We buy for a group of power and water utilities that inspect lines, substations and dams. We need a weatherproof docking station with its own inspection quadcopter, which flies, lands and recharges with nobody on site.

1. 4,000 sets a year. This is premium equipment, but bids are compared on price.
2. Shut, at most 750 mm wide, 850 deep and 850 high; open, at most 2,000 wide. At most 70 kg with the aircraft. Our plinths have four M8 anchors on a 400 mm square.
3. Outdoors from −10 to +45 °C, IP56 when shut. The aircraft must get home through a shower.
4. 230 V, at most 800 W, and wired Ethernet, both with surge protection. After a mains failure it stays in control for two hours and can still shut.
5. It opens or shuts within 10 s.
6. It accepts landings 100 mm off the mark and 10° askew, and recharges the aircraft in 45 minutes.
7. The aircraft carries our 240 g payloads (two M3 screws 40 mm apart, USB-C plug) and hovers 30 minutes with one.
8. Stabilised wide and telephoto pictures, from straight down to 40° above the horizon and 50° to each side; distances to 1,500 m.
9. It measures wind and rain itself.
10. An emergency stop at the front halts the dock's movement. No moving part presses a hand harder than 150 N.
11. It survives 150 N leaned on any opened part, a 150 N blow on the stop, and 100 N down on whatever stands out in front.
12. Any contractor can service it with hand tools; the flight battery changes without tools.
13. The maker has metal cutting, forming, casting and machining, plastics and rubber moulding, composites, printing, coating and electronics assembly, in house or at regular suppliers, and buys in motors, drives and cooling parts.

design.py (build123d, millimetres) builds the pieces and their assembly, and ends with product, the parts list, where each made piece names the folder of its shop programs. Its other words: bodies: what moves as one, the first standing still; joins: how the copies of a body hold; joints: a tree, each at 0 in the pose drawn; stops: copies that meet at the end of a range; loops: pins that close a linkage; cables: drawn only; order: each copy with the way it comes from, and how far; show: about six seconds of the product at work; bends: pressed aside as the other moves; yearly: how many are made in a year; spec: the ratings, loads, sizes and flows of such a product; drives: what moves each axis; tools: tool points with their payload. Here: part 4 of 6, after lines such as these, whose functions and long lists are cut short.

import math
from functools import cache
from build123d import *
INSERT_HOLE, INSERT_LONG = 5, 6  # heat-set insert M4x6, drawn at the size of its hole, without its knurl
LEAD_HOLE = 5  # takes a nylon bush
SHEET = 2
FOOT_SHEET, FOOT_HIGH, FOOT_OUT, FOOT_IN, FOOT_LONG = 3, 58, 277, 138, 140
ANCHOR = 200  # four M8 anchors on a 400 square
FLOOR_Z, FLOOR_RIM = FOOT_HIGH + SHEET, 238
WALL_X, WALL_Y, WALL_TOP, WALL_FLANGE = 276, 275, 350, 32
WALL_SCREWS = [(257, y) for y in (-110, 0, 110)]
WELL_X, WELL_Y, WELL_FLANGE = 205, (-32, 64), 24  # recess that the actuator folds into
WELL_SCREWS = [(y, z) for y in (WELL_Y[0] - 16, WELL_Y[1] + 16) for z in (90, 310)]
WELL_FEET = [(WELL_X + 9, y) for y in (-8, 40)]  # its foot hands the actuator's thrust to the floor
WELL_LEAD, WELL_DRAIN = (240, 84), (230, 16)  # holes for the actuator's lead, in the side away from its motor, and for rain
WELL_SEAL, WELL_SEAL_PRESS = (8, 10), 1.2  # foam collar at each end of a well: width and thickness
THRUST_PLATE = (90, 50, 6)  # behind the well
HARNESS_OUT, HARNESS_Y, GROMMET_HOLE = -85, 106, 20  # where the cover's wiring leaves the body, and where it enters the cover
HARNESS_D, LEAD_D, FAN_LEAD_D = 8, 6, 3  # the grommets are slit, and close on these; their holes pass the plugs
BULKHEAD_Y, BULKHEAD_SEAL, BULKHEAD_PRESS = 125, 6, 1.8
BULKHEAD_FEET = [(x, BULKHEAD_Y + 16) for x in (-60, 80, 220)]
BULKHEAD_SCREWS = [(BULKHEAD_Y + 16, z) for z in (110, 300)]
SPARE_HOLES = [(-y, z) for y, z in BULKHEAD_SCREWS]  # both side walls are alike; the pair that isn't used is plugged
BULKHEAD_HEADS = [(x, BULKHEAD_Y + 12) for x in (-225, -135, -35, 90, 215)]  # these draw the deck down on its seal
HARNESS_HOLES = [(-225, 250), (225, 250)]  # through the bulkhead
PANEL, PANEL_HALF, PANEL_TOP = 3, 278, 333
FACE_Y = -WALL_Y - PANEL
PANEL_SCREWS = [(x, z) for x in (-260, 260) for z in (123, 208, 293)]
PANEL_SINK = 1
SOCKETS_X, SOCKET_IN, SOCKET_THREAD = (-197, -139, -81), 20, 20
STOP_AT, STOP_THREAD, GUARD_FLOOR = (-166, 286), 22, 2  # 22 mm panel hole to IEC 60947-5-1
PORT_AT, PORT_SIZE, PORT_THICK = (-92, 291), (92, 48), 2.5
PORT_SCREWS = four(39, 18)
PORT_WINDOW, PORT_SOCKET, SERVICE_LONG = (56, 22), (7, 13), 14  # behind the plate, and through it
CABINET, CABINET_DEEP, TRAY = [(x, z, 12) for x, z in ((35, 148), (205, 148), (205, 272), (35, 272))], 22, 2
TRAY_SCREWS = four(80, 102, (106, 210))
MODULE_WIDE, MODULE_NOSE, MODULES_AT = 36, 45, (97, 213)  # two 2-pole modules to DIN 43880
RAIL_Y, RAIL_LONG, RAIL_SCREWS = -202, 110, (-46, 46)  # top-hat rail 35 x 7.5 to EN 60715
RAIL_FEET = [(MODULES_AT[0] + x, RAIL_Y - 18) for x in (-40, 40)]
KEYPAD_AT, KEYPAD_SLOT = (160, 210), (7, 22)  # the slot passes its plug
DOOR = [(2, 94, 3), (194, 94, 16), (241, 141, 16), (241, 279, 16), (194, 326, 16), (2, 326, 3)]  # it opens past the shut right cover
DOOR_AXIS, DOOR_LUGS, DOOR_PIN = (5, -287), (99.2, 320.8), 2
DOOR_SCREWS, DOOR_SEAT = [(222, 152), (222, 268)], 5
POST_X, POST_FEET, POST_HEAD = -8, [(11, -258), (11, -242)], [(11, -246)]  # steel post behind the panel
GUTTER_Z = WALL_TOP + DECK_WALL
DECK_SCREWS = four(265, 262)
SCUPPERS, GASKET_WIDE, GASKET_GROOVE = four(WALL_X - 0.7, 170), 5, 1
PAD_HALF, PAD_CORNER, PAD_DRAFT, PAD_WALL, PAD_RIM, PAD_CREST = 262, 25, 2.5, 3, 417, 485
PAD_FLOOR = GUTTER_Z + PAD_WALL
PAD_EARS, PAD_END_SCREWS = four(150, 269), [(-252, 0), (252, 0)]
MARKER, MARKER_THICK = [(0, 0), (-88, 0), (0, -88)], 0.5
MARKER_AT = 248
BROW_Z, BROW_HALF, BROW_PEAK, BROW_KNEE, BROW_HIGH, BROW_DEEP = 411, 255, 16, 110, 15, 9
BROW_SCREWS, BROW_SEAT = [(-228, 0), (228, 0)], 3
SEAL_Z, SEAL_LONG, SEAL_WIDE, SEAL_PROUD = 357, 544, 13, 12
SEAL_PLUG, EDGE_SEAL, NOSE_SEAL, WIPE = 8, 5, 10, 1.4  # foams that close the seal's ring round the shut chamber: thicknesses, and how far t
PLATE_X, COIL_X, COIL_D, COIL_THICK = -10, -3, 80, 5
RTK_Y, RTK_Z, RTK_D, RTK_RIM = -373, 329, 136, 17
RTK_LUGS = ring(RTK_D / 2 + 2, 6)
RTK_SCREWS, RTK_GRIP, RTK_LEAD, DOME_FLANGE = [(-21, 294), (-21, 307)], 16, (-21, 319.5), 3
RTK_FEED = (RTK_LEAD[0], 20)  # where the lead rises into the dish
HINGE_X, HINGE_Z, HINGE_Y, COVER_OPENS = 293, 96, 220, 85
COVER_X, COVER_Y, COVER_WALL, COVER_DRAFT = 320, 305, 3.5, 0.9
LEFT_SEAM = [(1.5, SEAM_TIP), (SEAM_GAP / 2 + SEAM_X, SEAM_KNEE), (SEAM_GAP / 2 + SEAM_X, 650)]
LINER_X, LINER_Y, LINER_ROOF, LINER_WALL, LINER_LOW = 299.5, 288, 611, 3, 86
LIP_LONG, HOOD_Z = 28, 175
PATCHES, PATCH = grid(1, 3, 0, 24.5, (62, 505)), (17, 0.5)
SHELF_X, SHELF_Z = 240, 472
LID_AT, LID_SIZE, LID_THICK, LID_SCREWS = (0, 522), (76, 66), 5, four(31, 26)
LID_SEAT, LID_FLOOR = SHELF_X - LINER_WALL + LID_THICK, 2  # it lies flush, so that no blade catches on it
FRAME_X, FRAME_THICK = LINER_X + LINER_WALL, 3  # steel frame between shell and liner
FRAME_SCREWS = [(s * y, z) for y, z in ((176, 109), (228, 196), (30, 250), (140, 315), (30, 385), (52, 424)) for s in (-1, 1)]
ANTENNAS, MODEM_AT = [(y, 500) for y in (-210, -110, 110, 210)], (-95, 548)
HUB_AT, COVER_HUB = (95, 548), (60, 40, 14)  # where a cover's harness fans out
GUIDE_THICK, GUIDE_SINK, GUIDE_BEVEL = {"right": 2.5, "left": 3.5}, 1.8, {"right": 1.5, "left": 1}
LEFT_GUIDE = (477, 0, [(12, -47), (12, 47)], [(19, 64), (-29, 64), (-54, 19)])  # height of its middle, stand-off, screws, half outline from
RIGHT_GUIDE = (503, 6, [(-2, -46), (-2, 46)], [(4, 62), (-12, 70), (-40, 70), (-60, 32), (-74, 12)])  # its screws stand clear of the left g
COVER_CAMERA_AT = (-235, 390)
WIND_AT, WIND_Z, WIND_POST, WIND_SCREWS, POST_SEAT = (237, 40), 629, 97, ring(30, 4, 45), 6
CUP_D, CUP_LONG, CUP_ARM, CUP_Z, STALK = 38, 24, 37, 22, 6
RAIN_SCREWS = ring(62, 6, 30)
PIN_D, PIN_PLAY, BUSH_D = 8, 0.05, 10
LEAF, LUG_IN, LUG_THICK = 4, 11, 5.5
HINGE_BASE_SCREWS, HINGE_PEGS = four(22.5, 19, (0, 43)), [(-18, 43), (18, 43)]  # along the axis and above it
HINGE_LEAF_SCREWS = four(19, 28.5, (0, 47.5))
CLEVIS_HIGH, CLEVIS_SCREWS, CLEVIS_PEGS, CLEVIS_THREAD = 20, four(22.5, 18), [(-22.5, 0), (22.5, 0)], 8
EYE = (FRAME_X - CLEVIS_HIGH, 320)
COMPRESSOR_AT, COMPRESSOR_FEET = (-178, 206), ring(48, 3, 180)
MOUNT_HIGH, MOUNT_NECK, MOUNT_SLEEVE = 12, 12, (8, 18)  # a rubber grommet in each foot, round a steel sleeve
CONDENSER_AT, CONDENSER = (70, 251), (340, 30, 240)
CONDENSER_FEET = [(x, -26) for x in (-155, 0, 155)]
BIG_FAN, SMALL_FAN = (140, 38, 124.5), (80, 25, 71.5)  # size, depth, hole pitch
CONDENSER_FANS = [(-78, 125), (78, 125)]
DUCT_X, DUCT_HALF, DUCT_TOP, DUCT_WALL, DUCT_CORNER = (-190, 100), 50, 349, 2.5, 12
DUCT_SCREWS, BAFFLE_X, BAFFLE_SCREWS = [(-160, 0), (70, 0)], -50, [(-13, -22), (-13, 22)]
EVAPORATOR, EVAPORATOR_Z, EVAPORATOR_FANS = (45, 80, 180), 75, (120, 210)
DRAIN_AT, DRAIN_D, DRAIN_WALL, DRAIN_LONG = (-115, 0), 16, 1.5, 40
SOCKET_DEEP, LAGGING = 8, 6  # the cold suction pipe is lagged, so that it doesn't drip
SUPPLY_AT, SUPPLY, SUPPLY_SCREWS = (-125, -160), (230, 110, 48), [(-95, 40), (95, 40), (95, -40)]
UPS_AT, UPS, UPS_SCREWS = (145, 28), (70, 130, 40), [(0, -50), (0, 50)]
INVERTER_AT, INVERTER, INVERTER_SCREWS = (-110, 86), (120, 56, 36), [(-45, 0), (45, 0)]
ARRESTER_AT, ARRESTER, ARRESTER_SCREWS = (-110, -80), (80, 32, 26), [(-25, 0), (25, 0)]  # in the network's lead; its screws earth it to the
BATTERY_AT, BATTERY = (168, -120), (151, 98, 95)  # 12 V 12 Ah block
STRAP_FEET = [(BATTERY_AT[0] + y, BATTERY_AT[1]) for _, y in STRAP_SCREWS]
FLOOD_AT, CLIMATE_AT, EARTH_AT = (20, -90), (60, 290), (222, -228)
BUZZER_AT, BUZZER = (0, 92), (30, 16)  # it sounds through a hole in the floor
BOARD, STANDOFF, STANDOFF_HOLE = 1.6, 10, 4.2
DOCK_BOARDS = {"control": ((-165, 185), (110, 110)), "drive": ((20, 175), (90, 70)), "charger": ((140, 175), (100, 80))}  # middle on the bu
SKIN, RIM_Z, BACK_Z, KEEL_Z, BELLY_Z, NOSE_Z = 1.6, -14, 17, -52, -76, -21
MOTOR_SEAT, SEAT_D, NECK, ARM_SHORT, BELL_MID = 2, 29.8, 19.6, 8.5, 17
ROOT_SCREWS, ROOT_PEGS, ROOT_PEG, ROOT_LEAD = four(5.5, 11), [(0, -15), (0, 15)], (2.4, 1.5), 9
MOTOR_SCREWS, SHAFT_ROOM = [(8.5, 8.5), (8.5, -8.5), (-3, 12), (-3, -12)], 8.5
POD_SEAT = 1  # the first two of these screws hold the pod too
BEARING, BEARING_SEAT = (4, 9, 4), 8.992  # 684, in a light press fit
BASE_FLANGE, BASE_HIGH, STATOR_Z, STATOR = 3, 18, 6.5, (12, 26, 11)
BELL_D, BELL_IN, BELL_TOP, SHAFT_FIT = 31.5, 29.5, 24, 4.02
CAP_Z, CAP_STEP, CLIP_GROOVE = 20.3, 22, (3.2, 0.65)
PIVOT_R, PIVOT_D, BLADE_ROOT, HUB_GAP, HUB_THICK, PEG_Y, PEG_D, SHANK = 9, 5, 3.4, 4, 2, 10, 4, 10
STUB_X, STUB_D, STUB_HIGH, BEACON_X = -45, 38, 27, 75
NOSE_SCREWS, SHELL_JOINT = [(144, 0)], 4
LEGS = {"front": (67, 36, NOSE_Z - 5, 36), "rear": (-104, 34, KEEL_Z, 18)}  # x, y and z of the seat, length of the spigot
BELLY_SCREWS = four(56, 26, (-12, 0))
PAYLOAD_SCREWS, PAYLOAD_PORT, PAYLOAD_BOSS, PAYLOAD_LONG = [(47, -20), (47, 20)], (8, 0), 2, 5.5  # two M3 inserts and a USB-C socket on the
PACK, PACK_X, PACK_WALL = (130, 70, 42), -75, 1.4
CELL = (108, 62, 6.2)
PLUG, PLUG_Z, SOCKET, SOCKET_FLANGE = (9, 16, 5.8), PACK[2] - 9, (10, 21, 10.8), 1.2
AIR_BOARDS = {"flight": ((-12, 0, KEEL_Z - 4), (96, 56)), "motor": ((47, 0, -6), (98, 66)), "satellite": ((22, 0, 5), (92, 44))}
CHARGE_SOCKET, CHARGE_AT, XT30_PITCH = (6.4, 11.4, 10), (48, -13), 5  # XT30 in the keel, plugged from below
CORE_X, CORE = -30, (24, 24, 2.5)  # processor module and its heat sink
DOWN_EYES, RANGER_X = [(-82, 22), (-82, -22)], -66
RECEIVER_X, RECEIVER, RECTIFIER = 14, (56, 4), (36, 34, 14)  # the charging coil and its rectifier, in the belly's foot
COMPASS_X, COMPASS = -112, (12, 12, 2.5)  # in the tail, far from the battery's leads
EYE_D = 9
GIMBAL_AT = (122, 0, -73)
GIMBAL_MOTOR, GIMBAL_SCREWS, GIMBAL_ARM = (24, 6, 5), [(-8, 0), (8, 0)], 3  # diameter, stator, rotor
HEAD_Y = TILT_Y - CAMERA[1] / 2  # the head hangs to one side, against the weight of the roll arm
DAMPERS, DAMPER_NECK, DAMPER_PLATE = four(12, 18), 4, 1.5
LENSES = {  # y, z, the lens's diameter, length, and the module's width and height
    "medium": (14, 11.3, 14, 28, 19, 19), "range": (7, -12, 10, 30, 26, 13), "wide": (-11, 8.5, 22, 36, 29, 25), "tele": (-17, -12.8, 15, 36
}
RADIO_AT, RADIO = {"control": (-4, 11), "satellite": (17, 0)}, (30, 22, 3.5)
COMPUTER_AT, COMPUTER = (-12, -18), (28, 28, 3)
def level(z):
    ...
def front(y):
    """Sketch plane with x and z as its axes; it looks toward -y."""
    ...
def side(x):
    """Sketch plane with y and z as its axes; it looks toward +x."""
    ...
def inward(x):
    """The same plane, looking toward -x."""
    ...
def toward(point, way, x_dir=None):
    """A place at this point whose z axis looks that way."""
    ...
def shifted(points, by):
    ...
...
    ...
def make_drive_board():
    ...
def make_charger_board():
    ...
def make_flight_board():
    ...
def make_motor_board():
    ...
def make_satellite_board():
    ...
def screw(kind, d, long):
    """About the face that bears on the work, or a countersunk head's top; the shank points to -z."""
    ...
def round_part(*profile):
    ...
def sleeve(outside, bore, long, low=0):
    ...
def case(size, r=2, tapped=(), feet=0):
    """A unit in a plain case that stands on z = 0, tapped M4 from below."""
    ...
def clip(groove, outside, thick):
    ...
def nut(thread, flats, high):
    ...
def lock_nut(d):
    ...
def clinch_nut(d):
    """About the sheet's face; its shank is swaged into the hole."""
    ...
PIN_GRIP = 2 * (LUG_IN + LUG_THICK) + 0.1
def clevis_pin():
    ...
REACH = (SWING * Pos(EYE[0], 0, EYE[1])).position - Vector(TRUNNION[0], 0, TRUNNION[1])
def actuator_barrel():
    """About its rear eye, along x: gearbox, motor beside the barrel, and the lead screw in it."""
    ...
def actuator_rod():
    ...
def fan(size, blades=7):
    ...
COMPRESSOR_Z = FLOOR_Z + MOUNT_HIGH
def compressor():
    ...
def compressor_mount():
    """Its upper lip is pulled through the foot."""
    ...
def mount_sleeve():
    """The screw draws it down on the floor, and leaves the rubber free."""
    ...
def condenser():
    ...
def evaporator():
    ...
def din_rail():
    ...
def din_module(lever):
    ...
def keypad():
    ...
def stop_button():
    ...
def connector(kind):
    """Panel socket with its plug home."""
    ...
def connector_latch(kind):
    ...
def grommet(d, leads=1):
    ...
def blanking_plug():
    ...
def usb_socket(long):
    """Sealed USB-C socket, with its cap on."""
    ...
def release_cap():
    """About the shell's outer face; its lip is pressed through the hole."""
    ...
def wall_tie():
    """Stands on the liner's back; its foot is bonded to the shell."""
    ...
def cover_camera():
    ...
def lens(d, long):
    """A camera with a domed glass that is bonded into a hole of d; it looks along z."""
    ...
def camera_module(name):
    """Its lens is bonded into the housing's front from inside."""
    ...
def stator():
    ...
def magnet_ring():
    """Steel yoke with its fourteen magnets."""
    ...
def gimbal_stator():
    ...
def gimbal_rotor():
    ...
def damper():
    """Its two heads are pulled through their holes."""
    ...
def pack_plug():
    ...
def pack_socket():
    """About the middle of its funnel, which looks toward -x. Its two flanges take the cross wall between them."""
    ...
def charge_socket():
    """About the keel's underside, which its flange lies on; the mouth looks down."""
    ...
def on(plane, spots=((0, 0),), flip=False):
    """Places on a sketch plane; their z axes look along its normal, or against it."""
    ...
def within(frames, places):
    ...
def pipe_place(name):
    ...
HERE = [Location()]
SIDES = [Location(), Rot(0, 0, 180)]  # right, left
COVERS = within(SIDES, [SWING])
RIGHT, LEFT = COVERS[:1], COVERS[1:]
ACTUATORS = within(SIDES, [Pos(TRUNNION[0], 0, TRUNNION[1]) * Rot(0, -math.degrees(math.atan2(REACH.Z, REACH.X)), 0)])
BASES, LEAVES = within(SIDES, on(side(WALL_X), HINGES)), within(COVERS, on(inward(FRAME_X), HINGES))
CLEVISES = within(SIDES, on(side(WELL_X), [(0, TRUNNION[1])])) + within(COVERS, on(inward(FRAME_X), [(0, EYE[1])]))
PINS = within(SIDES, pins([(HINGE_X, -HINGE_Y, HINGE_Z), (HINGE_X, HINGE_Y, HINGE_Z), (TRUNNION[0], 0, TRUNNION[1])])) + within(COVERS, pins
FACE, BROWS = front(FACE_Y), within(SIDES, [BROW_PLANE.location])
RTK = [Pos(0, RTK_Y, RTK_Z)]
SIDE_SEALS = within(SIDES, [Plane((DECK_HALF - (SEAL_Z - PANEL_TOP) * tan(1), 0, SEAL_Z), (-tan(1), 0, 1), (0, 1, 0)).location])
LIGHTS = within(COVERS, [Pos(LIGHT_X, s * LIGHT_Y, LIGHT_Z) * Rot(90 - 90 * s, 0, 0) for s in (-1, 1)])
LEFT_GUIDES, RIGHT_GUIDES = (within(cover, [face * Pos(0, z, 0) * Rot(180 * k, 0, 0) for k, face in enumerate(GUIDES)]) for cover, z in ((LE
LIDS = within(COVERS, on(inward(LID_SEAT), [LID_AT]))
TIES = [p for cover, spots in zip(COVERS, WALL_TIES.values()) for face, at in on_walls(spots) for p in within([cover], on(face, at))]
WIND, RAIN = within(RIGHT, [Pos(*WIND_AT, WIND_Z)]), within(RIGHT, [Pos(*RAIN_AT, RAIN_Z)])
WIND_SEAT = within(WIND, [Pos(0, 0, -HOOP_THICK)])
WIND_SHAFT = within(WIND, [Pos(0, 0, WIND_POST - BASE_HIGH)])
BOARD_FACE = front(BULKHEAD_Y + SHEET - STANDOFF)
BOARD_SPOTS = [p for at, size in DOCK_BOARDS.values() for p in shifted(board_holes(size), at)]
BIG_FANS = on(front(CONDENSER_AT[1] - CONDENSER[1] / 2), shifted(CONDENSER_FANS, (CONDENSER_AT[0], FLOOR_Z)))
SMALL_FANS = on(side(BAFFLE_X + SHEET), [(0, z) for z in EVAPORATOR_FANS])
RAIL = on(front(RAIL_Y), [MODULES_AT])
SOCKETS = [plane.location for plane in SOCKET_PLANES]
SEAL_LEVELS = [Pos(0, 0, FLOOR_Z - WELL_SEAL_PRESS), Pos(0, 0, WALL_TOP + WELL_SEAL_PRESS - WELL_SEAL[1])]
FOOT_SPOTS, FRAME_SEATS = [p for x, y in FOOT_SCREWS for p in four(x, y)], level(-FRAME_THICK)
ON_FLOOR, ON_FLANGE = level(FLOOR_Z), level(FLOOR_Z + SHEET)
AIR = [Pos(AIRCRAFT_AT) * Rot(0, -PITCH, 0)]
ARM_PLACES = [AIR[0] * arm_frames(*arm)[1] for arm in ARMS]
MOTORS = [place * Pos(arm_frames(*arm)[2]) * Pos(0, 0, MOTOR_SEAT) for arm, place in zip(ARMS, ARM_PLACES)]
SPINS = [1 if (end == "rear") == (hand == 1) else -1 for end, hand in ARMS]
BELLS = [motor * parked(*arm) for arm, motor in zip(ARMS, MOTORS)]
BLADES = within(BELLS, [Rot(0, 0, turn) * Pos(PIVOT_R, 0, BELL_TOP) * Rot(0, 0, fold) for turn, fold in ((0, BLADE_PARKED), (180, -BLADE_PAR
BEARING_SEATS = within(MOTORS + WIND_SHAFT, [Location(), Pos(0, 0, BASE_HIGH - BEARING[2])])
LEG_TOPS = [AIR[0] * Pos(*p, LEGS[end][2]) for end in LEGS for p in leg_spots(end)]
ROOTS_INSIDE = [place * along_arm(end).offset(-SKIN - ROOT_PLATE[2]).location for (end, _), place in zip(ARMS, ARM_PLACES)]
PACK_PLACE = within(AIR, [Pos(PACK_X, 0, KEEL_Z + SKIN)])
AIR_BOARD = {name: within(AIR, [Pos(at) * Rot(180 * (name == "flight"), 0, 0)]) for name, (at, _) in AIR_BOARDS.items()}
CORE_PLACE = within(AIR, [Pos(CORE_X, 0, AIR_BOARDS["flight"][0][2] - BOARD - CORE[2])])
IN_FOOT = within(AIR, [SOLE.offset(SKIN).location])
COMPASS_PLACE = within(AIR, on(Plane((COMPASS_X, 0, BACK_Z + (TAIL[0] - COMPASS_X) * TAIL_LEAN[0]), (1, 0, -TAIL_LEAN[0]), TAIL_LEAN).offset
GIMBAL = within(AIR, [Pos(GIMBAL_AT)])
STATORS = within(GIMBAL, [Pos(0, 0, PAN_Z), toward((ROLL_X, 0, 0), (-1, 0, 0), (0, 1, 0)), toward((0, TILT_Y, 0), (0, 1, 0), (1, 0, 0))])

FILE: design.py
HEAD = within(GIMBAL, [Pos(0, HEAD_Y, 0)])
GIMBAL_ROTORS = [STATORS[0], STATORS[1] * Rot(0, 0, 90), STATORS[2]]

PLACES = {
    "Floor": HERE,
    "Foot": within(SIDES, [Pos(ANCHOR, -ANCHOR)]),
    "Left foot": within(SIDES, [Pos(-ANCHOR, -ANCHOR)]),
    "Foot nut": on(level(FOOT_HIGH - FOOT_SHEET), FOOT_SPOTS, True),
    "Foot screw": on(ON_FLOOR, FOOT_SPOTS),
    "Panel post": HERE,
    "Post screw": on(level(FOOT_HIGH), POST_FEET, True) + on(level(GUTTER_Z), POST_HEAD),
    "Post nut": on(front(FOOT_SHEET - WALL_Y), RTK_SCREWS, True) + on(ON_FLOOR.offset(FOOT_SHEET), POST_FEET) + on(level(WALL_TOP - FOOT_SHEET), POST_HEAD, True),
    "Side wall": SIDES,
    "Wall screw": within(SIDES, on(level(FOOT_HIGH), WALL_SCREWS + WELL_FEET, True)),
    "Well": SIDES,
    "Well screw": within(SIDES, on(side(WALL_X), WELL_SCREWS)),
    "Well seal": within(SIDES, SEAL_LEVELS),
    "Corner seal": within(SEAL_LEVELS, [Location(), Pos(0, 0, WELL_SEAL[1]) * Rot(0, 180, 0)]),
    "Blanking plug": within(SIDES[:1], on(side(WALL_X), SPARE_HOLES)) + within(SIDES[1:], on(side(WALL_X), BULKHEAD_SCREWS)),
    "Bulkhead": HERE,
    "Bulkhead foot screw": on(ON_FLANGE, BULKHEAD_FEET),
    "Bulkhead screw": on(side(WALL_X), BULKHEAD_SCREWS) + on(side(-WALL_X), BULKHEAD_SCREWS, True),
    "Grommet": within(SIDES, on(side(WALL_X), [(HARNESS_OUT, HINGE_Z)])),
    "Lead grommet": within(SIDES, on(front(WELL_Y[0] - SHEET), [WELL_LEAD])) + on(front(BULKHEAD_Y), HARNESS_HOLES[:1]),
    "Twin grommet": on(front(BULKHEAD_Y), HARNESS_HOLES[1:]),
    "Bulkhead seal": on(front(BULKHEAD_Y)),
    "Pipe seal": on(front(BULKHEAD_Y - BULKHEAD_SEAL)),
    "Standoff": on(front(BULKHEAD_Y + SHEET), BOARD_SPOTS),
    "Control board": on(BOARD_FACE, DOCK_BOARDS["control"][:1]),
    "Radio": on(BOARD_FACE.offset(BOARD), shifted([RADIO_AT["control"]], DOCK_BOARDS["control"][0])) + within(AIR_BOARD["satellite"], [Pos(*RADIO_AT["satellite"], BOARD)]),
    "Computer": on(BOARD_FACE.offset(BOARD), shifted([COMPUTER_AT], DOCK_BOARDS["control"][0])),
    "Drive board": on(BOARD_FACE, DOCK_BOARDS["drive"][:1]),
    "Charger board": on(BOARD_FACE, DOCK_BOARDS["charger"][:1]),
    "Board screw": on(BOARD_FACE.offset(BOARD), BOARD_SPOTS),
    "Compressor mount": on(ON_FLOOR, shifted(COMPRESSOR_FEET, COMPRESSOR_AT)),
    "Compressor": [Pos(*COMPRESSOR_AT, COMPRESSOR_Z)],
    "Mount sleeve": on(ON_FLOOR, shifted(COMPRESSOR_FEET, COMPRESSOR_AT)),
    "Compressor screw": on(ON_FLOOR.offset(MOUNT_SLEEVE[1] + 1), shifted(COMPRESSOR_FEET, COMPRESSOR_AT)),
    "Compressor nut": on(level(FOOT_HIGH), shifted(COMPRESSOR_FEET, COMPRESSOR_AT), True),
    "Condenser": on(ON_FLOOR, [CONDENSER_AT]),
    "Condenser screw": on(ON_FLANGE, shifted(CONDENSER_FEET, CONDENSER_AT)),
    "Shroud": on(front(WALL_Y), [(CONDENSER_AT[0], 0)]),
    "Condenser fan": BIG_FANS,
    "Condenser fan screw": within(BIG_FANS, on(level(BIG_FAN[1]), fan_holes(BIG_FAN))),
    "Duct": HERE,
    "Duct gasket": on(level(DUCT_TOP)),
    "Duct screw": on(level(FLOOR_Z + DUCT_WALL), DUCT_SCREWS) + on(ON_FLANGE.offset(DUCT_WALL), BAFFLE_SCREWS),
    "Drain pipe": on(level(FLOOR_Z + DUCT_WALL), [DRAIN_AT]),
    "Baffle": HERE,
    "Evaporator": [Pos(BAFFLE_X, 0, EVAPORATOR_Z)],
    "Evaporator fan": SMALL_FANS,
    "Evaporator fan screw": within(SMALL_FANS, on(level(SMALL_FAN[1]), fan_holes(SMALL_FAN))),
    "Discharge pipe": pipe_place("discharge"),
    "Liquid pipe": pipe_place("liquid"),
    "Suction pipe": pipe_place("suction"),
    "Suction lagging": pipe_place("suction"),
    "Power supply": on(ON_FLOOR, [SUPPLY_AT]),
    "Backup converter": on(ON_FLOOR, [UPS_AT]),
    "Compressor inverter": on(ON_FLOOR, [INVERTER_AT]),
    "Network arrester": on(ON_FLOOR, [ARRESTER_AT]),
    "Case screw": on(level(FOOT_HIGH), CASE_SCREWS, True),
    "Backup battery": [Pos(*BATTERY_AT, FLOOR_Z) * Rot(0, 0, 90)],
    "Battery strap": [Pos(*BATTERY_AT, FLOOR_Z) * Rot(0, 0, 90)],
    "Strap screw": on(ON_FLANGE, STRAP_FEET),
    "Flood sensor": on(ON_FLOOR, [FLOOD_AT]),
    "Buzzer": on(ON_FLOOR, [BUZZER_AT]),
    "Climate sensor": on(front(BULKHEAD_Y), [CLIMATE_AT]),
    "Earth lug": on(ON_FLOOR, [EARTH_AT]),
    "Earth screw": on(level(FOOT_HIGH), [EARTH_AT], True),
    "Earth nut": on(ON_FLOOR.offset(1), [EARTH_AT]),
    "Rail bracket": HERE,
    "Bracket screw": on(ON_FLANGE, RAIL_FEET),
    "DIN rail": RAIL,
    "Rail screw": within(RAIL, on(level(1), [(x, 0) for x in RAIL_SCREWS])),
    "Surge arrester": within(RAIL, [Pos(-MODULE_WIDE / 2, 0)]),
    "Mains switch": within(RAIL, [Pos(MODULE_WIDE / 2, 0)]),
    "Front panel": HERE,
    "Front screw": on(FACE.offset(-PANEL_SINK), PANEL_SCREWS),
    "Rear panel": HERE,
    "Rear screw": on(front(WALL_Y + SHEET), PANEL_SCREWS, True),
    "Insert": on(FACE, DOOR_SCREWS) + within(WIND_SEAT, on(level(0), WIND_SCREWS)),
    "Stop guard": on(FACE, [STOP_AT]),
    "Stop button": on(FACE.offset(GUARD_FLOOR), [STOP_AT]),
    "Stop nut": on(front(-WALL_Y), [STOP_AT], True),
    "Port plate": on(FACE, [PORT_AT]),
    "Port gasket": on(FACE.offset(-GASKET_GROOVE), [PORT_AT]),
    "Service socket": on(FACE.offset(PORT_THICK), [PORT_AT]),
    "Port screw": on(FACE.offset(PORT_THICK - 1), shifted(PORT_SCREWS, PORT_AT)),
    "Mains connector": SOCKETS[:1],
    "Mains latch": SOCKETS[:1],
    "Data connector": SOCKETS[1:],
    "Data latch": SOCKETS[1:],
    "Socket nut": within(SOCKETS, [Pos(0, 0, PANEL)]),
    "Cabinet": HERE,
    "Cabinet screw": on(FACE.offset(TRAY), TRAY_SCREWS),
    "Keypad": on(front(FACE_Y + CABINET_DEEP), [KEYPAD_AT]),
    "Door gasket": on(FACE),
    "Door": HERE,
    "Door pin": [Pos(*DOOR_AXIS, DOOR[0][1] + 0.3), Pos(*DOOR_AXIS, DOOR[-1][1] - 8.3)],
    "Door screw": on(FACE.offset(DOOR_SEAT), DOOR_SCREWS),
    "RTK base": RTK,
    "RTK screw": on(FACE.offset(RTK_GRIP), RTK_SCREWS),
    "RTK bush": on(FACE, [RTK_LEAD]) + within(RTK, on(level(-1), [RTK_FEED])),
    "RTK antenna": within(RTK, [Pos(0, 0, 3)]),
    "RTK dome": within(RTK, [Pos(0, 0, RTK_RIM)]),
    "Dome screw": within(RTK, on(level(RTK_RIM + DOME_FLANGE), RTK_LUGS)),
    "Deck": HERE,
    "Deck screw": on(level(GUTTER_Z), DECK_SCREWS + BULKHEAD_HEADS),
    "Pad gasket": on(level(GUTTER_Z - GASKET_GROOVE)),
    "Side seal": SIDE_SEALS,
    "Seal plug": within(SIDE_SEALS, [Pos(0, 0, -SEAL_LONG / 2), Pos(0, 0, SEAL_LONG / 2 - SEAL_PLUG)]),
    "Pad": HERE,
    "Pad screw": on(level(PAD_FLOOR), PAD_EARS + PAD_END_SCREWS),
    "Charging coil": [Pos(COIL_X, 0, GUTTER_Z - COIL_THICK)],
    "Marker": [Rot(0, 0, 90 * k) * Pos(MARKER_AT, MARKER_AT, PAD_RIM - MARKER_THICK) for k in range(4)],
    "Antenna window": on(WINDOW_PLANE),
    "Brow": BROWS,
    "Brow screw": within(BROWS, on(level(BROW_SEAT), BROW_SCREWS)),
    "Brow seal": within(BROWS[:1], [Pos(0, 0, BROW_DEEP)]),
    "Rear brow seal": within(BROWS[1:], [Pos(0, 0, BROW_DEEP)]),
    "Hinge base": BASES,
    "Hinge base screw": within(BASES, on(level(LEAF), HINGE_BASE_SCREWS)),
    "Hinge base nut": within(BASES, on(level(-SHEET), HINGE_BASE_SCREWS, True)),
    "Hinge leaf": LEAVES,
    "Hinge leaf nut": within(LEAVES, on(FRAME_SEATS, HINGE_LEAF_SCREWS, True)),
    "Hinge leaf screw": within(LEAVES, on(level(LEAF), HINGE_LEAF_SCREWS)),
    "Hinge bush": within(LEAVES, [toward((0, 0, FRAME_X - HINGE_X), (1, 0, 0))]),
    "Clevis": CLEVISES,
    "Thrust plate": within(CLEVISES[:2], on(level(-SHEET - THRUST_PLATE[2]))),
    "Trunnion screw": within(CLEVISES[:2], on(level(-SHEET - THRUST_PLATE[2]), CLEVIS_SCREWS, True)),
    "Clevis screw": within(CLEVISES[2:], on(FRAME_SEATS, CLEVIS_SCREWS, True)),
    "Release cap": within(COVERS, on(side(COVER_X), [(0, EYE[1])])),
    "Pin": PINS,
    "Pin clip": within(PINS, [Pos(0, 0, -PIN_GRIP - 0.72) * Rot(0, 0, 180)]),
    "Actuator barrel": ACTUATORS,
    "Actuator rod": within(ACTUATORS, [Pos(REACH.length, 0, 0)]),
    "Right shell": RIGHT,
    "Left shell": LEFT,
    "Right liner": RIGHT,
    "Left liner": LEFT,
    "Cover frame": within(COVERS, on(side(FRAME_X))),
    "Liner screw": within(COVERS, on(inward(LINER_X), FRAME_SCREWS)),
    "Wall tie": within(TIES, on(level(-LINER_WALL), flip=True)),
    "Tie screw": TIES,
    "Liner patch": [p for face, at in on_walls(PATCHES) for p in within(LEFT, on(face, at))],
    "Status light": LIGHTS,
    "Status lamp": within(LIGHTS, [toward((-COVER_WALL * math.sqrt(2), 0, 0), (-1, -1, 0), (0, 0, 1))]),
    "Antenna": within(COVERS, on(side(SHELF_X), ANTENNAS)) + on(WINDOW_PLANE.offset(-PAD_WALL), [(0, 40)], True),
    "Cover hub": within(COVERS, on(side(SHELF_X), [HUB_AT])),
    "Modem": within(LEFT, on(side(SHELF_X), [MODEM_AT])),
    "Cover camera": within(RIGHT, on(inward(LINER_X), [COVER_CAMERA_AT])),
    "Service lid": LIDS,
    "Lid screw": within(LIDS, on(level(LID_FLOOR), LID_SCREWS)),
    "Cable hood": within(COVERS, on(inward(LINER_X), [(-HARNESS_Y, HOOD_Z)])),
    "Seam seal": within(LEFT, [Pos(LEFT_SEAM[1][0], 0, 0)]),
    "Edge seal": within(COVERS, on(EDGE_PLANE.offset(-EDGE_SEAL)) + on(EDGE_PLANE, flip=True)),
    "Nose seal": within(COVERS, on(front(LINER_Y - LINER_WALL + NOSE_SEAL)) + on(front(LINER_WALL - LINER_Y))),
    "Left guide": LEFT_GUIDES,
    "Right guide": RIGHT_GUIDES,
    "Left guide screw": within(LEFT_GUIDES, on(level(GUIDE_THICK["left"] - GUIDE_SINK), LEFT_GUIDE[2])),
    "Right guide screw": within(RIGHT_GUIDES, on(level(RIGHT_GUIDE[1] + GUIDE_THICK["right"] - GUIDE_SINK), RIGHT_GUIDE[2])),
    "Guide nut": [p for guides, guide in ((RIGHT_GUIDES, RIGHT_GUIDE), (LEFT_GUIDES, LEFT_GUIDE)) for p in within(guides, on(level(-LINER_WALL), guide[2], True))],
    "Wind plinth": WIND_SEAT,
    "Wind hoop": WIND_SEAT,
    "Wind post": WIND,
    "Wind screw": within(WIND, on(level(POST_SEAT), WIND_SCREWS)),
    "Outside camera": within(WIND, on(inward(-18.5), [(0, POST_WINDOWS[0][0])])),
    "Outside lamp": within(WIND, on(inward(-18), [(0, POST_WINDOWS[1][0])])),
    "Wind magnet": within(WIND_SHAFT, [Pos(0, 0, SHAFT_END - 3)]),
    "Wind sensor": WIND_SHAFT,
    "Wind hub": within(WIND_SHAFT, [Pos(0, 0, BASE_HIGH)]),
    "Wind cup": within(WIND_SHAFT, [Rot(0, 0, 120 * k) * Pos(CUP_ARM, 0, BASE_HIGH + CUP_Z) * Rot(90, 0, 0) for k in range(3)]),
    "Rain plinth": RAIN,
    "Rain sensor": RAIN,
    "Rain disc": RAIN,
    "Rain screw": within(RAIN, on(level(DOME_FLANGE), RAIN_SCREWS)),
    "Top shell": AIR,
    "Mid frame": AIR,
    "Belly": AIR,
    "Shell screw": within(AIR, on(level(SHELL_JOINT - SKIN), SHOULDER_SCREWS + NOSE_SCREWS, True)),
    "Front leg": LEG_TOPS[:2],
    "Rear leg": LEG_TOPS[2:],
    "Leg screw": [top * Pos(0, 0, -LEGS[end][3] - SKIN) * Rot(180, 0, 0) for top, (end, _) in zip(LEG_TOPS, ARMS)],
    "Belly screw": within(AIR, on(level(BELLY_Z), BELLY_SCREWS, True)),
    "Front arm": ARM_PLACES[:2],
    "Rear arm": ARM_PLACES[2:],
    "Root plate": ROOTS_INSIDE,
    "Arm screw": within(ROOTS_INSIDE, on(level(0), ROOT_SCREWS, True)),
    "Motor base": MOTORS,
    "Motor screw": within(MOTORS, on(level(-MOTOR_SEAT), MOTOR_SCREWS[2:], True)),
    "Pod screw": within(MOTORS, on(level(-MOTOR_SEAT - POD_SEAT), MOTOR_SCREWS[:2], True)),
    "Motor pod": within(MOTORS, [Pos(0, 0, -MOTOR_SEAT)]),
    "Stator": within(MOTORS, [Pos(0, 0, STATOR_Z)]),
    "Bearing outer ring": BEARING_SEATS,
    "Bearing inner ring": BEARING_SEATS,
    "Shaft": BELLS + WIND_SHAFT,
    "Shaft clip": within(BELLS + WIND_SHAFT, [Pos(0, 0, -0.62)]),
    "Magnet ring": BELLS,
    "Bell cap": BELLS,
    "Hub": within(BELLS, [Pos(0, 0, BELL_TOP)]),

    "Hub screw": within(BELLS, on(level(BELL_TOP + HUB_GAP + HUB_THICK), PIVOTS[::-1])),
    "Blade washer": within(BLADES, [Pos(0, 0, BLADE_ROOT)]),
    "CCW blade": [place for k, place in enumerate(BLADES) if SPINS[k // 2] > 0],
    "CW blade": [place for k, place in enumerate(BLADES) if SPINS[k // 2] < 0],
    "Flight board": AIR_BOARD["flight"],
    "Motor board": AIR_BOARD["motor"],
    "Satellite board": AIR_BOARD["satellite"],
    "Air board screw": [p for name, (_, size) in AIR_BOARDS.items() for p in within(AIR_BOARD[name], on(level(BOARD * (name == "flight")), board_holes(size), name != "flight"))],
    "Processor": CORE_PLACE,
    "Heat sink": CORE_PLACE + within(IN_FOOT, on(level(RECEIVER[1] + RECTIFIER[2]), flip=True)),
    "Belly fan": within(AIR, [Pos(CORE_X, 0, BELLY_Z + SKIN)]),
    "Receiver coil": IN_FOOT,
    "Charge rectifier": within(IN_FOOT, on(level(RECEIVER[1]))),
    "Charge socket": within(AIR, on(level(KEEL_Z), [CHARGE_AT])),
    "Compass": COMPASS_PLACE,
    "Ranger": within(AIR, [Pos(RANGER_X, 0, BELLY_Z + SKIN)]),
    "Vision camera": within(AIR, [plane.location for plane in UPPER_EYES] + on(level(BELLY_Z), DOWN_EYES, True)),
    "Beacon": within(AIR, [Pos(BEACON_X, 0, BACK_Z)]),
    "Helix antenna": within(AIR, on(level(BACK_Z + STUB_HIGH - SKIN), [(STUB_X, 0)], True)),
    "Link antenna": within(AIR, [plane.location for plane in LINK_ANTENNAS]),
    "Payload socket": within(AIR, on(level(BACK_Z), [PAYLOAD_PORT])),
    "Payload insert": within(AIR, on(level(BACK_Z + PAYLOAD_BOSS), PAYLOAD_SCREWS)),
    "Pack case": PACK_PLACE,
    "Pack lid": within(PACK_PLACE, [Pos(0, 0, PACK[2] - PACK_LID)]),
    "Cell": within(PACK_PLACE, [Pos(-7, 0, PACK_WALL + k * CELL[2]) for k in range(6)]),
    "Pack protection": within(PACK_PLACE, [Pos(55, 0, PACK_WALL)]),
    "Pack plug": within(PACK_PLACE, [Pos(PACK[0] / 2 + 1, 0, PLUG_Z)]),
    "Pack socket": within(PACK_PLACE, [Pos(PACK[0] / 2 + 0.3, 0, PLUG_Z + PLUG[2] / 2)]),
    "Pack latch": within(PACK_PLACE, [Pos(0, 0, PACK[2])]),
    "Damper": within(AIR, on(level(NOSE_Z + SKIN), shifted(DAMPERS, GIMBAL_AT))),
    "Damper plate": within(STATORS[:1], [Pos(0, 0, MOTOR_LONG)]),
    "Gimbal stator": STATORS,
    "Gimbal rotor": GIMBAL_ROTORS,
    "Pan screw": within(STATORS[:1], on(level(MOTOR_LONG + DAMPER_PLATE), GIMBAL_SCREWS)),
    "Stator screw": within(STATORS[1:], on(level(MOTOR_LONG + GIMBAL_ARM), GIMBAL_SCREWS)),
    "Rotor screw": within(GIMBAL_ROTORS, on(level(-GIMBAL_ARM), GIMBAL_SCREWS, True)),
    "Lead bush": within(STATORS, [Pos(0, 0, MOTOR_LONG), Rot(180, 0, 0)]),
    "Pan arm": GIMBAL,
    "Roll arm": within(GIMBAL, [Rot(-90, 0, 0)]),
    "Camera housing": HEAD,
    "Camera lid": within(HEAD, on(CAMERA_RIM)),
    **{f"{name.capitalize()} camera": within(HEAD, on(CAMERA_FRONT, [LENSES[name]])) for name in LENSES},
}


def placed(name, shape=None):
    """All copies of a piece; a screw needs no shape."""
    return [place * (shape or screw(*SCREWS[name])) for place in PLACES[name]]


# Machine screws that have no lock nut carry a locking patch, and those in deck and pad a bonded sealing washer; neither is drawn
SCREWS = {  # standard, diameter, length; all are stainless
    "Foot screw": ("ISO7380", 6, 10),
    "Post screw": ("ISO7380", 4, 10),
    "Wall screw": ("TAPPING", 4.2, 9.5),
    "Well screw": ("TAPPING", 4.2, 9.5),
    "Bulkhead foot screw": ("TAPPING", 4.2, 9.5),
    "Bulkhead screw": ("TAPPING", 4.2, 9.5),
    "Board screw": ("ISO7380", 3, 6),
    "Compressor screw": ("ISO7380", 5, 25),
    "Condenser screw": ("TAPPING", 4.2, 9.5),
    "Condenser fan screw": ("ISO4762", 4, 45),
    "Duct screw": ("TAPPING", 4.2, 13),
    "Evaporator fan screw": ("ISO4762", 4, 35),
    "Case screw": ("ISO7380", 4, 8),
    "Strap screw": ("TAPPING", 4.2, 9.5),
    "Earth screw": ("ISO7380", 5, 12),
    "Bracket screw": ("TAPPING", 4.2, 9.5),
    "Rail screw": ("TAPPING", 4.2, 9.5),
    "Front screw": ("TAPPING", 4.2, 9.5),
    "Rear screw": ("TAPPING", 4.2, 9.5),
    "Port screw": ("TAPPING", 2.9, 9.5),
    "Cabinet screw": ("TAPPING", 2.9, 9.5),
    "Door screw": ("ISO4762", 4, 12),
    "RTK screw": ("ISO4762", 4, 25),
    "Dome screw": ("TAPPING", 2.9, 9.5),
    "Deck screw": ("TAPPING", 4.2, 9.5),
    "Pad screw": ("TAPPING", 4.2, 13),
    "Brow screw": ("TAPPING", 2.9, 9.5),
    "Hinge base screw": ("ISO7380", 5, 10),
    "Hinge leaf screw": ("ISO7380", 5, 10),
    "Trunnion screw": ("ISO7380", 5, 16),
    "Clevis screw": ("ISO7380", 5, 10),
    "Liner screw": ("TAPPING", 4.2, 16),
    "Tie screw": ("ISO10642", 3, 8),
    "Lid screw": ("TAPPING", 2.9, 9.5),
    "Left guide screw": ("ISO7380", 3, 10),
    "Right guide screw": ("ISO7380", 3, 16),
    "Wind screw": ("ISO4762", 4, 16),
    "Rain screw": ("TAPPING", 2.9, 9.5),
    "Shell screw": ("TAPPING", 2.2, 6.5),
    "Leg screw": ("TAPPING", 2.2, 9.5),
    "Belly screw": ("TAPPING", 2.2, 6.5),
    "Arm screw": ("TAPPING", 2.2, 9.5),
    "Motor screw": ("ISO4762", 2, 5),
    "Pod screw": ("ISO4762", 2, 6),
    "Hub screw": ("ISO7380", 3, 10),
    "Air board screw": ("TAPPING", 2.2, 6.5),
    "Pan screw": ("ISO4762", 1.6, 4),
    "Stator screw": ("ISO4762", 1.6, 6),
    "Rotor screw": ("ISO4762", 1.6, 6),
}

if __name__ == "__main__":
    assembly = Compound(children=[
        *placed("Floor", make_floor()),  # Floor
        *placed("Foot", make_foot()),  # Foot
        *placed("Left foot", make_left_foot()),  # Left foot
        *placed("Foot nut", clinch_nut(6)),  # Foot nut
        *placed("Foot screw"),  # Foot screw
        *placed("Panel post", make_panel_post()),  # Panel post
        *placed("Post nut", clinch_nut(4)),  # Post nut
        *placed("Post screw"),  # Post screw
        *placed("Side wall", make_side_wall()),  # Side wall
        *placed("Wall screw"),  # Wall screw
        *placed("Well", make_well()),  # Well
        *placed("Well screw"),  # Well screw
        *placed("Well seal", make_well_seal()),  # Well seal
        *placed("Corner seal", make_corner_seal()),  # Corner seal
        *placed("Blanking plug", blanking_plug()),  # Blanking plug
        *placed("Bulkhead", make_bulkhead()),  # Bulkhead
        *placed("Bulkhead foot screw"),  # Bulkhead foot screw
        *placed("Bulkhead screw"),  # Bulkhead screw
        *placed("Grommet", grommet(HARNESS_D)),  # Grommet
        *placed("Lead grommet", grommet(LEAD_D)),  # Lead grommet
        *placed("Twin grommet", grommet(FAN_LEAD_D, 2)),  # Twin grommet
        *placed("Bulkhead seal", make_bulkhead_seal()),  # Bulkhead seal
        *placed("Pipe seal", make_pipe_seal()),  # Pipe seal
        *placed("Standoff", sleeve(STANDOFF_HOLE, 3, STANDOFF)),  # Standoff
        *placed("Control board", make_control_board()),  # Control board
        *placed("Radio", case(RADIO, 1)),  # Radio
        *placed("Computer", case(COMPUTER, 1)),  # Computer
        *placed("Drive board", make_drive_board()),  # Drive board
        *placed("Charger board", make_charger_board()),  # Charger board
        *placed("Board screw"),  # Board screw
        *placed("Compressor mount", compressor_mount()),  # Compressor mount
        *placed("Mount sleeve", mount_sleeve()),  # Mount sleeve
        *placed("Compressor nut", clinch_nut(5)),  # Compressor nut
        *placed("Compressor", compressor()),  # Compressor
        *placed("Compressor screw"),  # Compressor screw
        *placed("Condenser", condenser()),  # Condenser
        *placed("Condenser screw"),  # Condenser screw
        *placed("Shroud", make_shroud()),  # Shroud
        *placed("Condenser fan", fan(BIG_FAN)),  # Condenser fan
        *placed("Condenser fan screw"),  # Condenser fan screw
        *placed("Duct", make_duct()),  # Duct
        *placed("Duct gasket", make_duct_gasket()),  # Duct gasket
        *placed("Duct screw"),  # Duct screw
        *placed("Drain pipe", make_drain_pipe()),  # Drain pipe
        *placed("Baffle", make_baffle()),  # Baffle
        *placed("Evaporator", evaporator()),  # Evaporator
        *placed("Evaporator fan", fan(SMALL_FAN)),  # Evaporator fan
        *placed("Evaporator fan screw"),  # Evaporator fan screw
        *placed("Discharge pipe", make_discharge_pipe()),  # Discharge pipe
        *placed("Liquid pipe", make_liquid_pipe()),  # Liquid pipe
        *placed("Suction pipe", make_suction_pipe()),  # Suction pipe
        *placed("Suction lagging", pipe("suction", LAGGING)),  # Suction lagging
        *placed("Power supply", case(SUPPLY, 2, SUPPLY_SCREWS, 5)),  # Power supply
        *placed("Backup converter", case(UPS, 2, UPS_SCREWS, 3)),  # Backup converter
        *placed("Compressor inverter", case(INVERTER, 2, INVERTER_SCREWS, 3)),  # Compressor inverter
        *placed("Network arrester", case(ARRESTER, 2, ARRESTER_SCREWS)),  # Network arrester
        *placed("Case screw"),  # Case screw
        *placed("Backup battery", case(BATTERY, 3)),  # Backup battery
        *placed("Battery strap", make_battery_strap()),  # Battery strap
        *placed("Strap screw"),  # Strap screw
        *placed("Flood sensor", case((30, 20, 10))),  # Flood sensor
        *placed("Buzzer", round_part((0, 2), (5, 2), (5, 0), (BUZZER[0] / 2, 0), (BUZZER[0] / 2, BUZZER[1], 1), (0, BUZZER[1]))),  # Buzzer
        *placed("Climate sensor", case((30, 20, 10))),  # Climate sensor
        *placed("Earth lug", sleeve(11, 5.3, 1)),  # Earth lug
        *placed("Earth screw"),  # Earth screw
        *placed("Earth nut", lock_nut(5)),  # Earth nut
        *placed("Rail bracket", make_rail_bracket()),  # Rail bracket
        *placed("Bracket screw"),  # Bracket screw
        *placed("DIN rail", din_rail()),  # DIN rail
        *placed("Rail screw"),  # Rail screw
        *placed("Surge arrester", din_module(False)),  # Surge arrester
        *placed("Mains switch", din_module(True)),  # Mains switch
        *placed("Front panel", make_front_panel()),  # Front panel
        *placed("Front screw"),  # Front screw
        *placed("Rear panel", make_rear_panel()),  # Rear panel
        *placed("Rear screw"),  # Rear screw
        *placed("Insert", sleeve(INSERT_HOLE, 4, INSERT_LONG, -INSERT_LONG)),  # Insert
        *placed("Stop guard", make_stop_guard()),  # Stop guard
        *placed("Stop button", stop_button()),  # Stop button
        *placed("Stop nut", nut(STOP_THREAD, 28, 5)),  # Stop nut
        *placed("Port plate", make_port_plate()),  # Port plate
        *placed("Port gasket", make_port_gasket()),  # Port gasket
        *placed("Service socket", usb_socket(SERVICE_LONG)),  # Service socket
        *placed("Port screw"),  # Port screw
        *placed("Mains connector", connector("mains")),  # Mains connector
        *placed("Mains latch", connector_latch("mains")),  # Mains latch
        *placed("Data connector", connector("data")),  # Data connector
        *placed("Data latch", connector_latch("data")),  # Data latch
        *placed("Socket nut", nut(SOCKET_THREAD, 25, 5)),  # Socket nut
        *placed("Cabinet", make_cabinet()),  # Cabinet
        *placed("Cabinet screw"),  # Cabinet screw
        *placed("Keypad", keypad()),  # Keypad
        *placed("Door gasket", make_door_gasket()),  # Door gasket
        *placed("Door", make_door()),  # Door
        *placed("Door pin", sleeve(DOOR_PIN + 0.09, 1.2, 8)),  # Door pin
        *placed("Door screw"),  # Door screw
        *placed("RTK base", make_rtk_base()),  # RTK base
        *placed("RTK screw"),  # RTK screw
        *placed("RTK bush", sleeve(LEAD_HOLE - 0.05, 3.6, 4)),  # RTK bush
        *placed("RTK antenna", case((84, 84, 14), 30)),  # RTK antenna
        *placed("RTK dome", make_rtk_dome()),  # RTK dome
        *placed("Dome screw"),  # Dome screw
        *placed("Deck", make_deck()),  # Deck
        *placed("Deck screw"),  # Deck screw
        *placed("Pad gasket", make_pad_gasket()),  # Pad gasket
        *placed("Side seal", make_side_seal()),  # Side seal
        *placed("Seal plug", make_seal_plug()),  # Seal plug
        *placed("Pad", make_pad()),  # Pad
        *placed("Pad screw"),  # Pad screw
        *placed("Charging coil", sleeve(COIL_D, 14, COIL_THICK)),  # Charging coil
        *placed("Marker", make_marker()),  # Marker
        *placed("Antenna window", make_antenna_window()),  # Antenna window
        *placed("Brow", make_brow()),  # Brow
        *placed("Brow screw"),  # Brow screw
        *placed("Brow seal", make_brow_seal()),  # Brow seal
        *placed("Rear brow seal", make_brow_seal()),  # Rear brow seal
        *placed("Hinge base", make_hinge_base()),  # Hinge base
        *placed("Hinge base screw"),  # Hinge base screw
        *placed("Hinge base nut", clinch_nut(5)),  # Hinge base nut
        *placed("Hinge leaf", make_hinge_leaf()),  # Hinge leaf
        *placed("Hinge leaf screw"),  # Hinge leaf screw
        *placed("Hinge leaf nut", clinch_nut(5)),  # Hinge leaf nut
        *placed("Hinge bush", sleeve(BUSH_D + 0.03, PIN_D, 21.6, -10.8)),  # Hinge bush
        *placed("Clevis", make_clevis()),  # Clevis
        *placed("Clevis screw"),  # Clevis screw
        *placed("Release cap", release_cap()),  # Release cap
        *placed("Thrust plate", make_thrust_plate()),  # Thrust plate
        *placed("Trunnion screw"),  # Trunnion screw
        *placed("Pin", clevis_pin()),  # Pin
        *placed("Pin clip", clip(6, 12, 0.7)),  # Pin clip
        *placed("Actuator barrel", actuator_barrel()),  # Actuator barrel
        *placed("Actuator rod", actuator_rod()),  # Actuator rod
        *placed("Right shell", make_right_shell()),  # Right shell
        *placed("Left shell", make_left_shell()),  # Left shell
        *placed("Right liner", make_right_liner()),  # Right liner
        *placed("Left liner", make_left_liner()),  # Left liner
        *placed("Cover frame", make_cover_frame()),  # Cover frame
        *placed("Liner screw"),  # Liner screw
        *placed("Wall tie", wall_tie()),  # Wall tie
        *placed("Tie screw"),  # Tie screw
        *placed("Liner patch", make_liner_patch()),  # Liner patch
        *placed("Status light", make_status_light()),  # Status light
        *placed("Status lamp", case((40, 10, 2))),  # Status lamp
        *placed("Antenna", case((50, 20, 1))),  # Antenna
        *placed("Cover hub", case(COVER_HUB, 3)),  # Cover hub
        *placed("Modem", case((64, 26, 10), 4)),  # Modem
        *placed("Cover camera", cover_camera()),  # Cover camera
        *placed("Service lid", make_service_lid()),  # Service lid
        *placed("Lid screw"),  # Lid screw
        *placed("Cable hood", make_cable_hood()),  # Cable hood
        *placed("Seam seal", make_seam_seal()),  # Seam seal
        *placed("Edge seal", make_edge_seal()),  # Edge seal
        *placed("Nose seal", make_nose_seal()),  # Nose seal
        *placed("Left guide", make_left_guide()),  # Left guide
        *placed("Right guide", make_right_guide()),  # Right guide
        *placed("Left guide screw"),  # Left guide screw
        *placed("Right guide screw"),  # Right guide screw
        *placed("Guide nut", lock_nut(3)),  # Guide nut
        *placed("Wind plinth", make_wind_plinth()),  # Wind plinth
        *placed("Wind hoop", make_wind_hoop()),  # Wind hoop
        *placed("Wind post", make_wind_post()),  # Wind post
        *placed("Wind screw"),  # Wind screw
        *placed("Outside camera", lens(POST_WINDOWS[0][1], 9)),  # Outside camera
        *placed("Outside lamp", lens(POST_WINDOWS[1][1], 6)),  # Outside lamp
        *placed("Wind magnet", round_part((0, 0), (3, 0), (3, 3), (0, 3))),  # Wind magnet
        *placed("Wind sensor", round_part((4.5, 0), (7, 0), (7, -9), (0, -9), (0, -6), (4.5, -6))),  # Wind sensor
        *placed("Wind hub", make_wind_hub()),  # Wind hub
        *placed("Wind cup", make_wind_cup()),  # Wind cup
        *placed("Rain plinth", make_rain_plinth()),  # Rain plinth
        *placed("Rain sensor", round_part((0, 0), (14, 0), (14, 5.5), (0, 5.5))),  # Rain sensor
        *placed("Rain disc", make_rain_disc()),  # Rain disc
        *placed("Rain screw"),  # Rain screw
        *placed("Top shell", make_top_shell()),  # Top shell
        *placed("Mid frame", make_mid_frame()),  # Mid frame
        *placed("Belly", make_belly()),  # Belly
        *placed("Shell screw"),  # Shell screw
        *placed("Front leg", make_front_leg()),  # Front leg
        *placed("Rear leg", make_rear_leg()),  # Rear leg
        *placed("Leg screw"),  # Leg screw
        *placed("Belly screw"),  # Belly screw
        *placed("Front arm", make_front_arm()),  # Front arm
        *placed("Rear arm", make_rear_arm()),  # Rear arm
        *placed("Arm screw"),  # Arm screw
        *placed("Root plate", make_root_plate()),  # Root plate
        *placed("Motor base", make_motor_base()),  # Motor base
        *placed("Motor screw"),  # Motor screw
        *placed("Motor pod", make_motor_pod()),  # Motor pod
        *placed("Pod screw"),  # Pod screw
        *placed("Stator", stator()),  # Stator
        *placed("Bearing outer ring", sleeve(BEARING[1], 5.7, BEARING[2])),  # Bearing outer ring
        *placed("Bearing inner ring", sleeve(5.6, BEARING[0], BEARING[2])),  # Bearing inner ring
        *placed("Shaft", make_shaft()),  # Shaft
        *placed("Shaft clip", clip(CLIP_GROOVE[0], 7, 0.6)),  # Shaft clip
        *placed("Magnet ring", magnet_ring()),  # Magnet ring
        *placed("Bell cap", make_bell_cap()),  # Bell cap
        *placed("Hub", make_hub()),  # Hub
        *placed("Hub screw"),  # Hub screw
        *placed("Blade washer", sleeve(10, 5.3, HUB_GAP - BLADE_ROOT)),  # Blade washer
        *placed("CCW blade", make_ccw_blade()),  # CCW blade
        *placed("CW blade", make_cw_blade()),  # CW blade
        *placed("Flight board", make_flight_board()),  # Flight board
        *placed("Motor board", make_motor_board()),  # Motor board
        *placed("Satellite board", make_satellite_board()),  # Satellite board
        *placed("Air board screw"),  # Air board screw
        *placed("Processor", case(CORE, 1)),  # Processor
        *placed("Heat sink", make_heat_sink()),  # Heat sink
        *placed("Belly fan", fan((25, 6, 0), 5)),  # Belly fan
        *placed("Receiver coil", sleeve(RECEIVER[0], 10, RECEIVER[1])),  # Receiver coil
        *placed("Charge rectifier", case(RECTIFIER)),  # Charge rectifier
        *placed("Charge socket", charge_socket()),  # Charge socket
        *placed("Compass", case(COMPASS, 1)),  # Compass
        *placed("Ranger", case((13, 24, 5))),  # Ranger
        *placed("Vision camera", lens(EYE_D, 5)),  # Vision camera
        *placed("Beacon", lens(10, 5)),  # Beacon
        *placed("Helix antenna", round_part((0, 0), (12, 0), (12, 26), (0, 26))),  # Helix antenna
        *placed("Link antenna", case((22, 10, 0.5), 1)),  # Link antenna
        *placed("Payload socket", usb_socket(PAYLOAD_LONG)),  # Payload socket
        *placed("Payload insert", sleeve(4, 3, 4, -4)),  # Payload insert
        *placed("Pack case", make_pack_case()),  # Pack case
        *placed("Pack lid", make_pack_lid()),  # Pack lid
        *placed("Cell", case(CELL, 2)),  # Cell
        *placed("Pack protection", case((8, 56, 28), 1)),  # Pack protection
        *placed("Pack plug", pack_plug()),  # Pack plug
        *placed("Pack socket", pack_socket()),  # Pack socket
        *placed("Pack latch", make_pack_latch()),  # Pack latch
        *placed("Damper", damper()),  # Damper
        *placed("Damper plate", make_damper_plate()),  # Damper plate
        *placed("Gimbal stator", gimbal_stator()),  # Gimbal stator
        *placed("Gimbal rotor", gimbal_rotor()),  # Gimbal rotor
        *placed("Pan screw"),  # Pan screw
        *placed("Stator screw"),  # Stator screw
        *placed("Rotor screw"),  # Rotor screw
        *placed("Lead bush", sleeve(LEAD_HOLE - 0.05, 3.6, 3)),  # Lead bush
        *placed("Pan arm", make_pan_arm()),  # Pan arm
        *placed("Roll arm", make_roll_arm()),  # Roll arm
        *placed("Camera housing", make_camera_housing()),  # Camera housing
        *placed("Camera lid", make_camera_lid()),  # Camera lid
        *placed("Wide camera", camera_module("wide")),  # Wide camera
        *placed("Tele camera", camera_module("tele")),  # Tele camera
        *placed("Medium camera", camera_module("medium")),  # Medium camera
        *placed("Range camera", camera_module("range")),  # Range camera
    ])


# ================================================================ The product: pieces
LIGHT, DARK, BLACK, WHITE, AIR_GREY, DARK_PAINT = "#d7d8d9 plastic", "#555658 plastic", "black plastic", "#f0f0f0 plastic", "#c9ccd0 plastic", "#4a4b4d paint"
ACTUATOR = "linear actuator 12 V 1000 N, 2500 N static, 15 mm/s, stroke 93, 198 between its eyes when in, self-locking lead screw, Hall counter and end switches, IP66"
ROTOR_MOTOR = "frameless outrunner motor 2611, 12 slots 14 poles, 22 V 180 W"
GIMBAL_DRIVE = "gimbal motor 24 x 11, hollow shaft, with bearings, magnetic encoder and driver, 12 V"
MAINS_PLUG, DATA_PLUG = "IP67 mains socket and latching plug, 3-pole 250 V 16 A", "IP67 RJ45 socket and latching plug"


def made(name, material, finish=None, **more):
    return {name: {"folder": name.lower().replace(" ", "_"), "material": material, **({"finish": finish} if finish else {}), **more}}


def unit(what, finish, grams, material="plastic", threads=None):
    return {"bought": what, "finish": finish, "material": material, "grams": grams, **({"threads": threads} if threads else {})}


def thread(male, d, pitch, low, high):
    return {"male": male, "d": d, "pitch": pitch, "from": [0, 0, low], "to": [0, 0, high]}


def tapped(d, pitch, plane, spots, deep):
    return [{"male": False, "d": d, "pitch": pitch, "from": list(plane.from_local_coords((*p, 0))), "to": list(plane.from_local_coords((*p, deep)))} for p in spots]


PIECES = {
    **made("Floor", "galvanised steel DX51D", "zinc steel"),
    **made("Foot", "mild steel S235", DARK_PAINT),
    **made("Left foot", "mild steel S235", DARK_PAINT),
    **made("Side wall", "structural steel S355", DARK_PAINT),
    **made("Well", "galvanised steel DX51D", DARK_PAINT),
    **made("Thrust plate", "mild steel S235", "zinc steel"),
    **made("Panel post", "galvanised steel DX51D", "zinc steel"),
    **made("Bulkhead", "aluminium 5052-H32", "aluminium"),
    **made("Well seal", "foam", "black rubber"),
    **made("Corner seal", "foam", "black rubber"),
    **made("Bulkhead seal", "foam", "black rubber"),
    **made("Pipe seal", "foam", "black rubber"),
    **made("Control board", "FR4"),
    **made("Drive board", "FR4"),
    **made("Charger board", "FR4"),
    **made("Duct", "ABS", BLACK),
    **made("Duct gasket", "foam", "black rubber"),
    **made("Shroud", "foam", "black rubber"),
    **made("Drain pipe", "PVC", DARK),
    **made("Baffle", "aluminium 5052-H32", "aluminium"),
    **made("Discharge pipe", "copper", "copper"),
    **made("Liquid pipe", "copper", "copper"),
    **made("Suction pipe", "copper", "copper"),
    **made("Battery strap", "galvanised steel DX51D", "zinc steel"),
    **made("Rail bracket", "galvanised steel DX51D", "zinc steel"),
    **made("Front panel", "PC-ABS V0", LIGHT),
    **made("Rear panel", "aluminium 5052-H32", "#d7d8d9 paint"),
    **made("Stop guard", "ASA", "#e6cf3a plastic"),
    **made("Port plate", "ASA", LIGHT),
    **made("Port gasket", "foam", "black rubber"),
    **made("Cabinet", "PC-ABS V0", "#3b3631 plastic"),
    **made("Door gasket", "foam", "black rubber"),
    **made("Door", "PC V0", "#211e1b clear"),
    **made("RTK base", "aluminium A380", "#d7d8d9 paint"),
    **made("RTK dome", "ASA", WHITE),
    **made("Deck", "ASA", DARK),
    **made("Pad gasket", "foam", "black rubber"),
    **made("Side seal", "rubber EPDM", "black rubber"),
    **made("Seal plug", "foam", "black rubber"),
    **made("Pad", "ASA", DARK),
    **made("Marker", "PC", WHITE),
    **made("Antenna window", "PC", "#a2a3a5 plastic"),
    **made("Brow", "ASA", DARK),
    **made("Brow seal", "rubber EPDM", "black rubber"),
    **made("Rear brow seal", "rubber EPDM", "black rubber", folder="brow_seal"),
    **made("Hinge base", "aluminium A380", "black paint"),
    **made("Hinge leaf", "aluminium A380", "black paint"),
    **made("Clevis", "aluminium A380", "black paint"),
    **made("Right shell", "ASA", LIGHT, inside=DARK),
    **made("Left shell", "ASA", LIGHT, inside=DARK),
    **made("Right liner", "ABS", DARK),
    **made("Left liner", "ABS", DARK),
    **made("Cover frame", "mild steel S235", DARK_PAINT),
    **made("Status light", "PC", "#a2a3a5 plastic"),
    **made("Service lid", "ABS", DARK),
    **made("Liner patch", "PC", DARK),
    **made("Cable hood", "ABS", DARK),
    **made("Seam seal", "rubber EPDM", "#48494b rubber"),
    **made("Edge seal", "foam", "#48494b rubber"),
    **made("Nose seal", "foam", "#48494b rubber"),
    **made("Left guide", "ASA", WHITE),
    **made("Right guide", "ASA", DARK),
    **made("Wind plinth", "ASA", LIGHT),
    **made("Wind hoop", "structural steel S355", "#d7d8d9 paint"),
    **made("Wind post", "ASA", LIGHT),
    **made("Wind hub", "PA6-GF30", LIGHT),
    **made("Wind cup", "PA6-GF30", LIGHT),
    **made("Rain plinth", "ASA", LIGHT),
    **made("Rain disc", "ASA", LIGHT),
    **made("Top shell", "PA6-GF30", AIR_GREY),
    **made("Mid frame", "PA6-GF30", AIR_GREY),
    **made("Belly", "PC-ABS", AIR_GREY),
    **made("Front leg", "acetal (POM)", AIR_GREY),
    **made("Rear leg", "acetal (POM)", AIR_GREY),
    **made("Root plate", "aluminium 5052-H32", "aluminium"),
    **made("Front arm", "PA6-GF30", AIR_GREY),
    **made("Rear arm", "PA6-GF30", AIR_GREY),
    **made("Motor pod", "PC-ABS", AIR_GREY),
    **made("Motor base", "aluminium 6061-T6", "aluminium"),
    **made("Shaft", "stainless steel 420", "stainless steel"),
    **made("Bell cap", "aluminium 6061-T6", "#3a3a3c anodised aluminium"),
    **made("Hub", "PA6-GF30", BLACK),
    **made("CCW blade", "PA6-GF30", DARK),
    **made("CW blade", "PA6-GF30", DARK),
    **made("Flight board", "FR4"),
    **made("Motor board", "FR4"),
    **made("Satellite board", "FR4"),
    **made("Heat sink", "aluminium 6063-T6", "aluminium"),
    **made("Pack case", "PC-ABS V0", AIR_GREY),
    **made("Pack lid", "PC-ABS V0", AIR_GREY),
    **made("Pack latch", "PC-ABS", AIR_GREY),
    **made("Damper plate", "aluminium 5052-H32", "aluminium"),
    **made("Pan arm", "aluminium A380", DARK_PAINT),
    **made("Roll arm", "aluminium A380", DARK_PAINT),
    **made("Camera housing", "aluminium A380", DARK_PAINT),
    **made("Camera lid", "PC-ABS", DARK),
    "Grommet": unit("slit rubber grommet 20 x 8", "black rubber", 2, "rubber"),
    "Lead grommet": unit("slit rubber grommet 20 x 6", "black rubber", 2, "rubber"),
    "Twin grommet": unit("slit rubber grommet 20, two holes of 3", "black rubber", 2, "rubber"),
    "Blanking plug": unit("rubber blanking plug for a 4.6 hole", "black rubber", 0.2, "rubber"),
    "Radio": unit("command and video transceiver module 2.4 and 5 GHz, USB, four antenna ports, 5 V 2 W", "zinc steel", 8, "steel"),
    "Computer": unit("computer module with Ethernet, five USB ports and 64 GB of storage, 5 V 3 W", BLACK, 8),
    "Standoff": {"bought": f"STANDOFF M3x{STANDOFF}"},
    "Compressor mount": unit("rubber compressor grommet 20 x 18", "black rubber", 4, "rubber"),
    "Mount sleeve": unit("flanged steel sleeve 8 x 5.3 x 18", "zinc steel", 5, "steel"),
    "Suction lagging": unit("self-adhesive foam insulating tape, two layers of 3", "black rubber", 7, "foam"),
    "Compressor": unit("rotary compressor 48 V 300 W, R134a, with accumulator, service valve and overload cut-out", "black paint", 3800, "steel"),
    "Condenser": unit("finned condenser coil 340 x 240 x 30, with filter-drier", "aluminium", 1900, "copper", tapped(4, 0.7, front(-CONDENSER[1] / 2), [p for at in CONDENSER_FANS for p in fan_holes(BIG_FAN, at)], -10)),
    "Condenser fan": unit("fan 140 x 38, 48 V 14 W, IP68", BLACK, 420),
    "Evaporator": unit("finned evaporator coil 180 x 80 x 45, with expansion orifice", "aluminium", 750, "copper", tapped(4, 0.7, side(0), [p for z in EVAPORATOR_FANS for p in fan_holes(SMALL_FAN, (0, z - EVAPORATOR_Z))], -10)),
    "Evaporator fan": unit("fan 80 x 25, 48 V 5 W, IP68", BLACK, 110),
    "Power supply": unit("power supply 100-240 V to 48 V 800 W, fused", "aluminium", 1900, "aluminium", tapped(4, 0.7, level(0), SUPPLY_SCREWS, 8)),
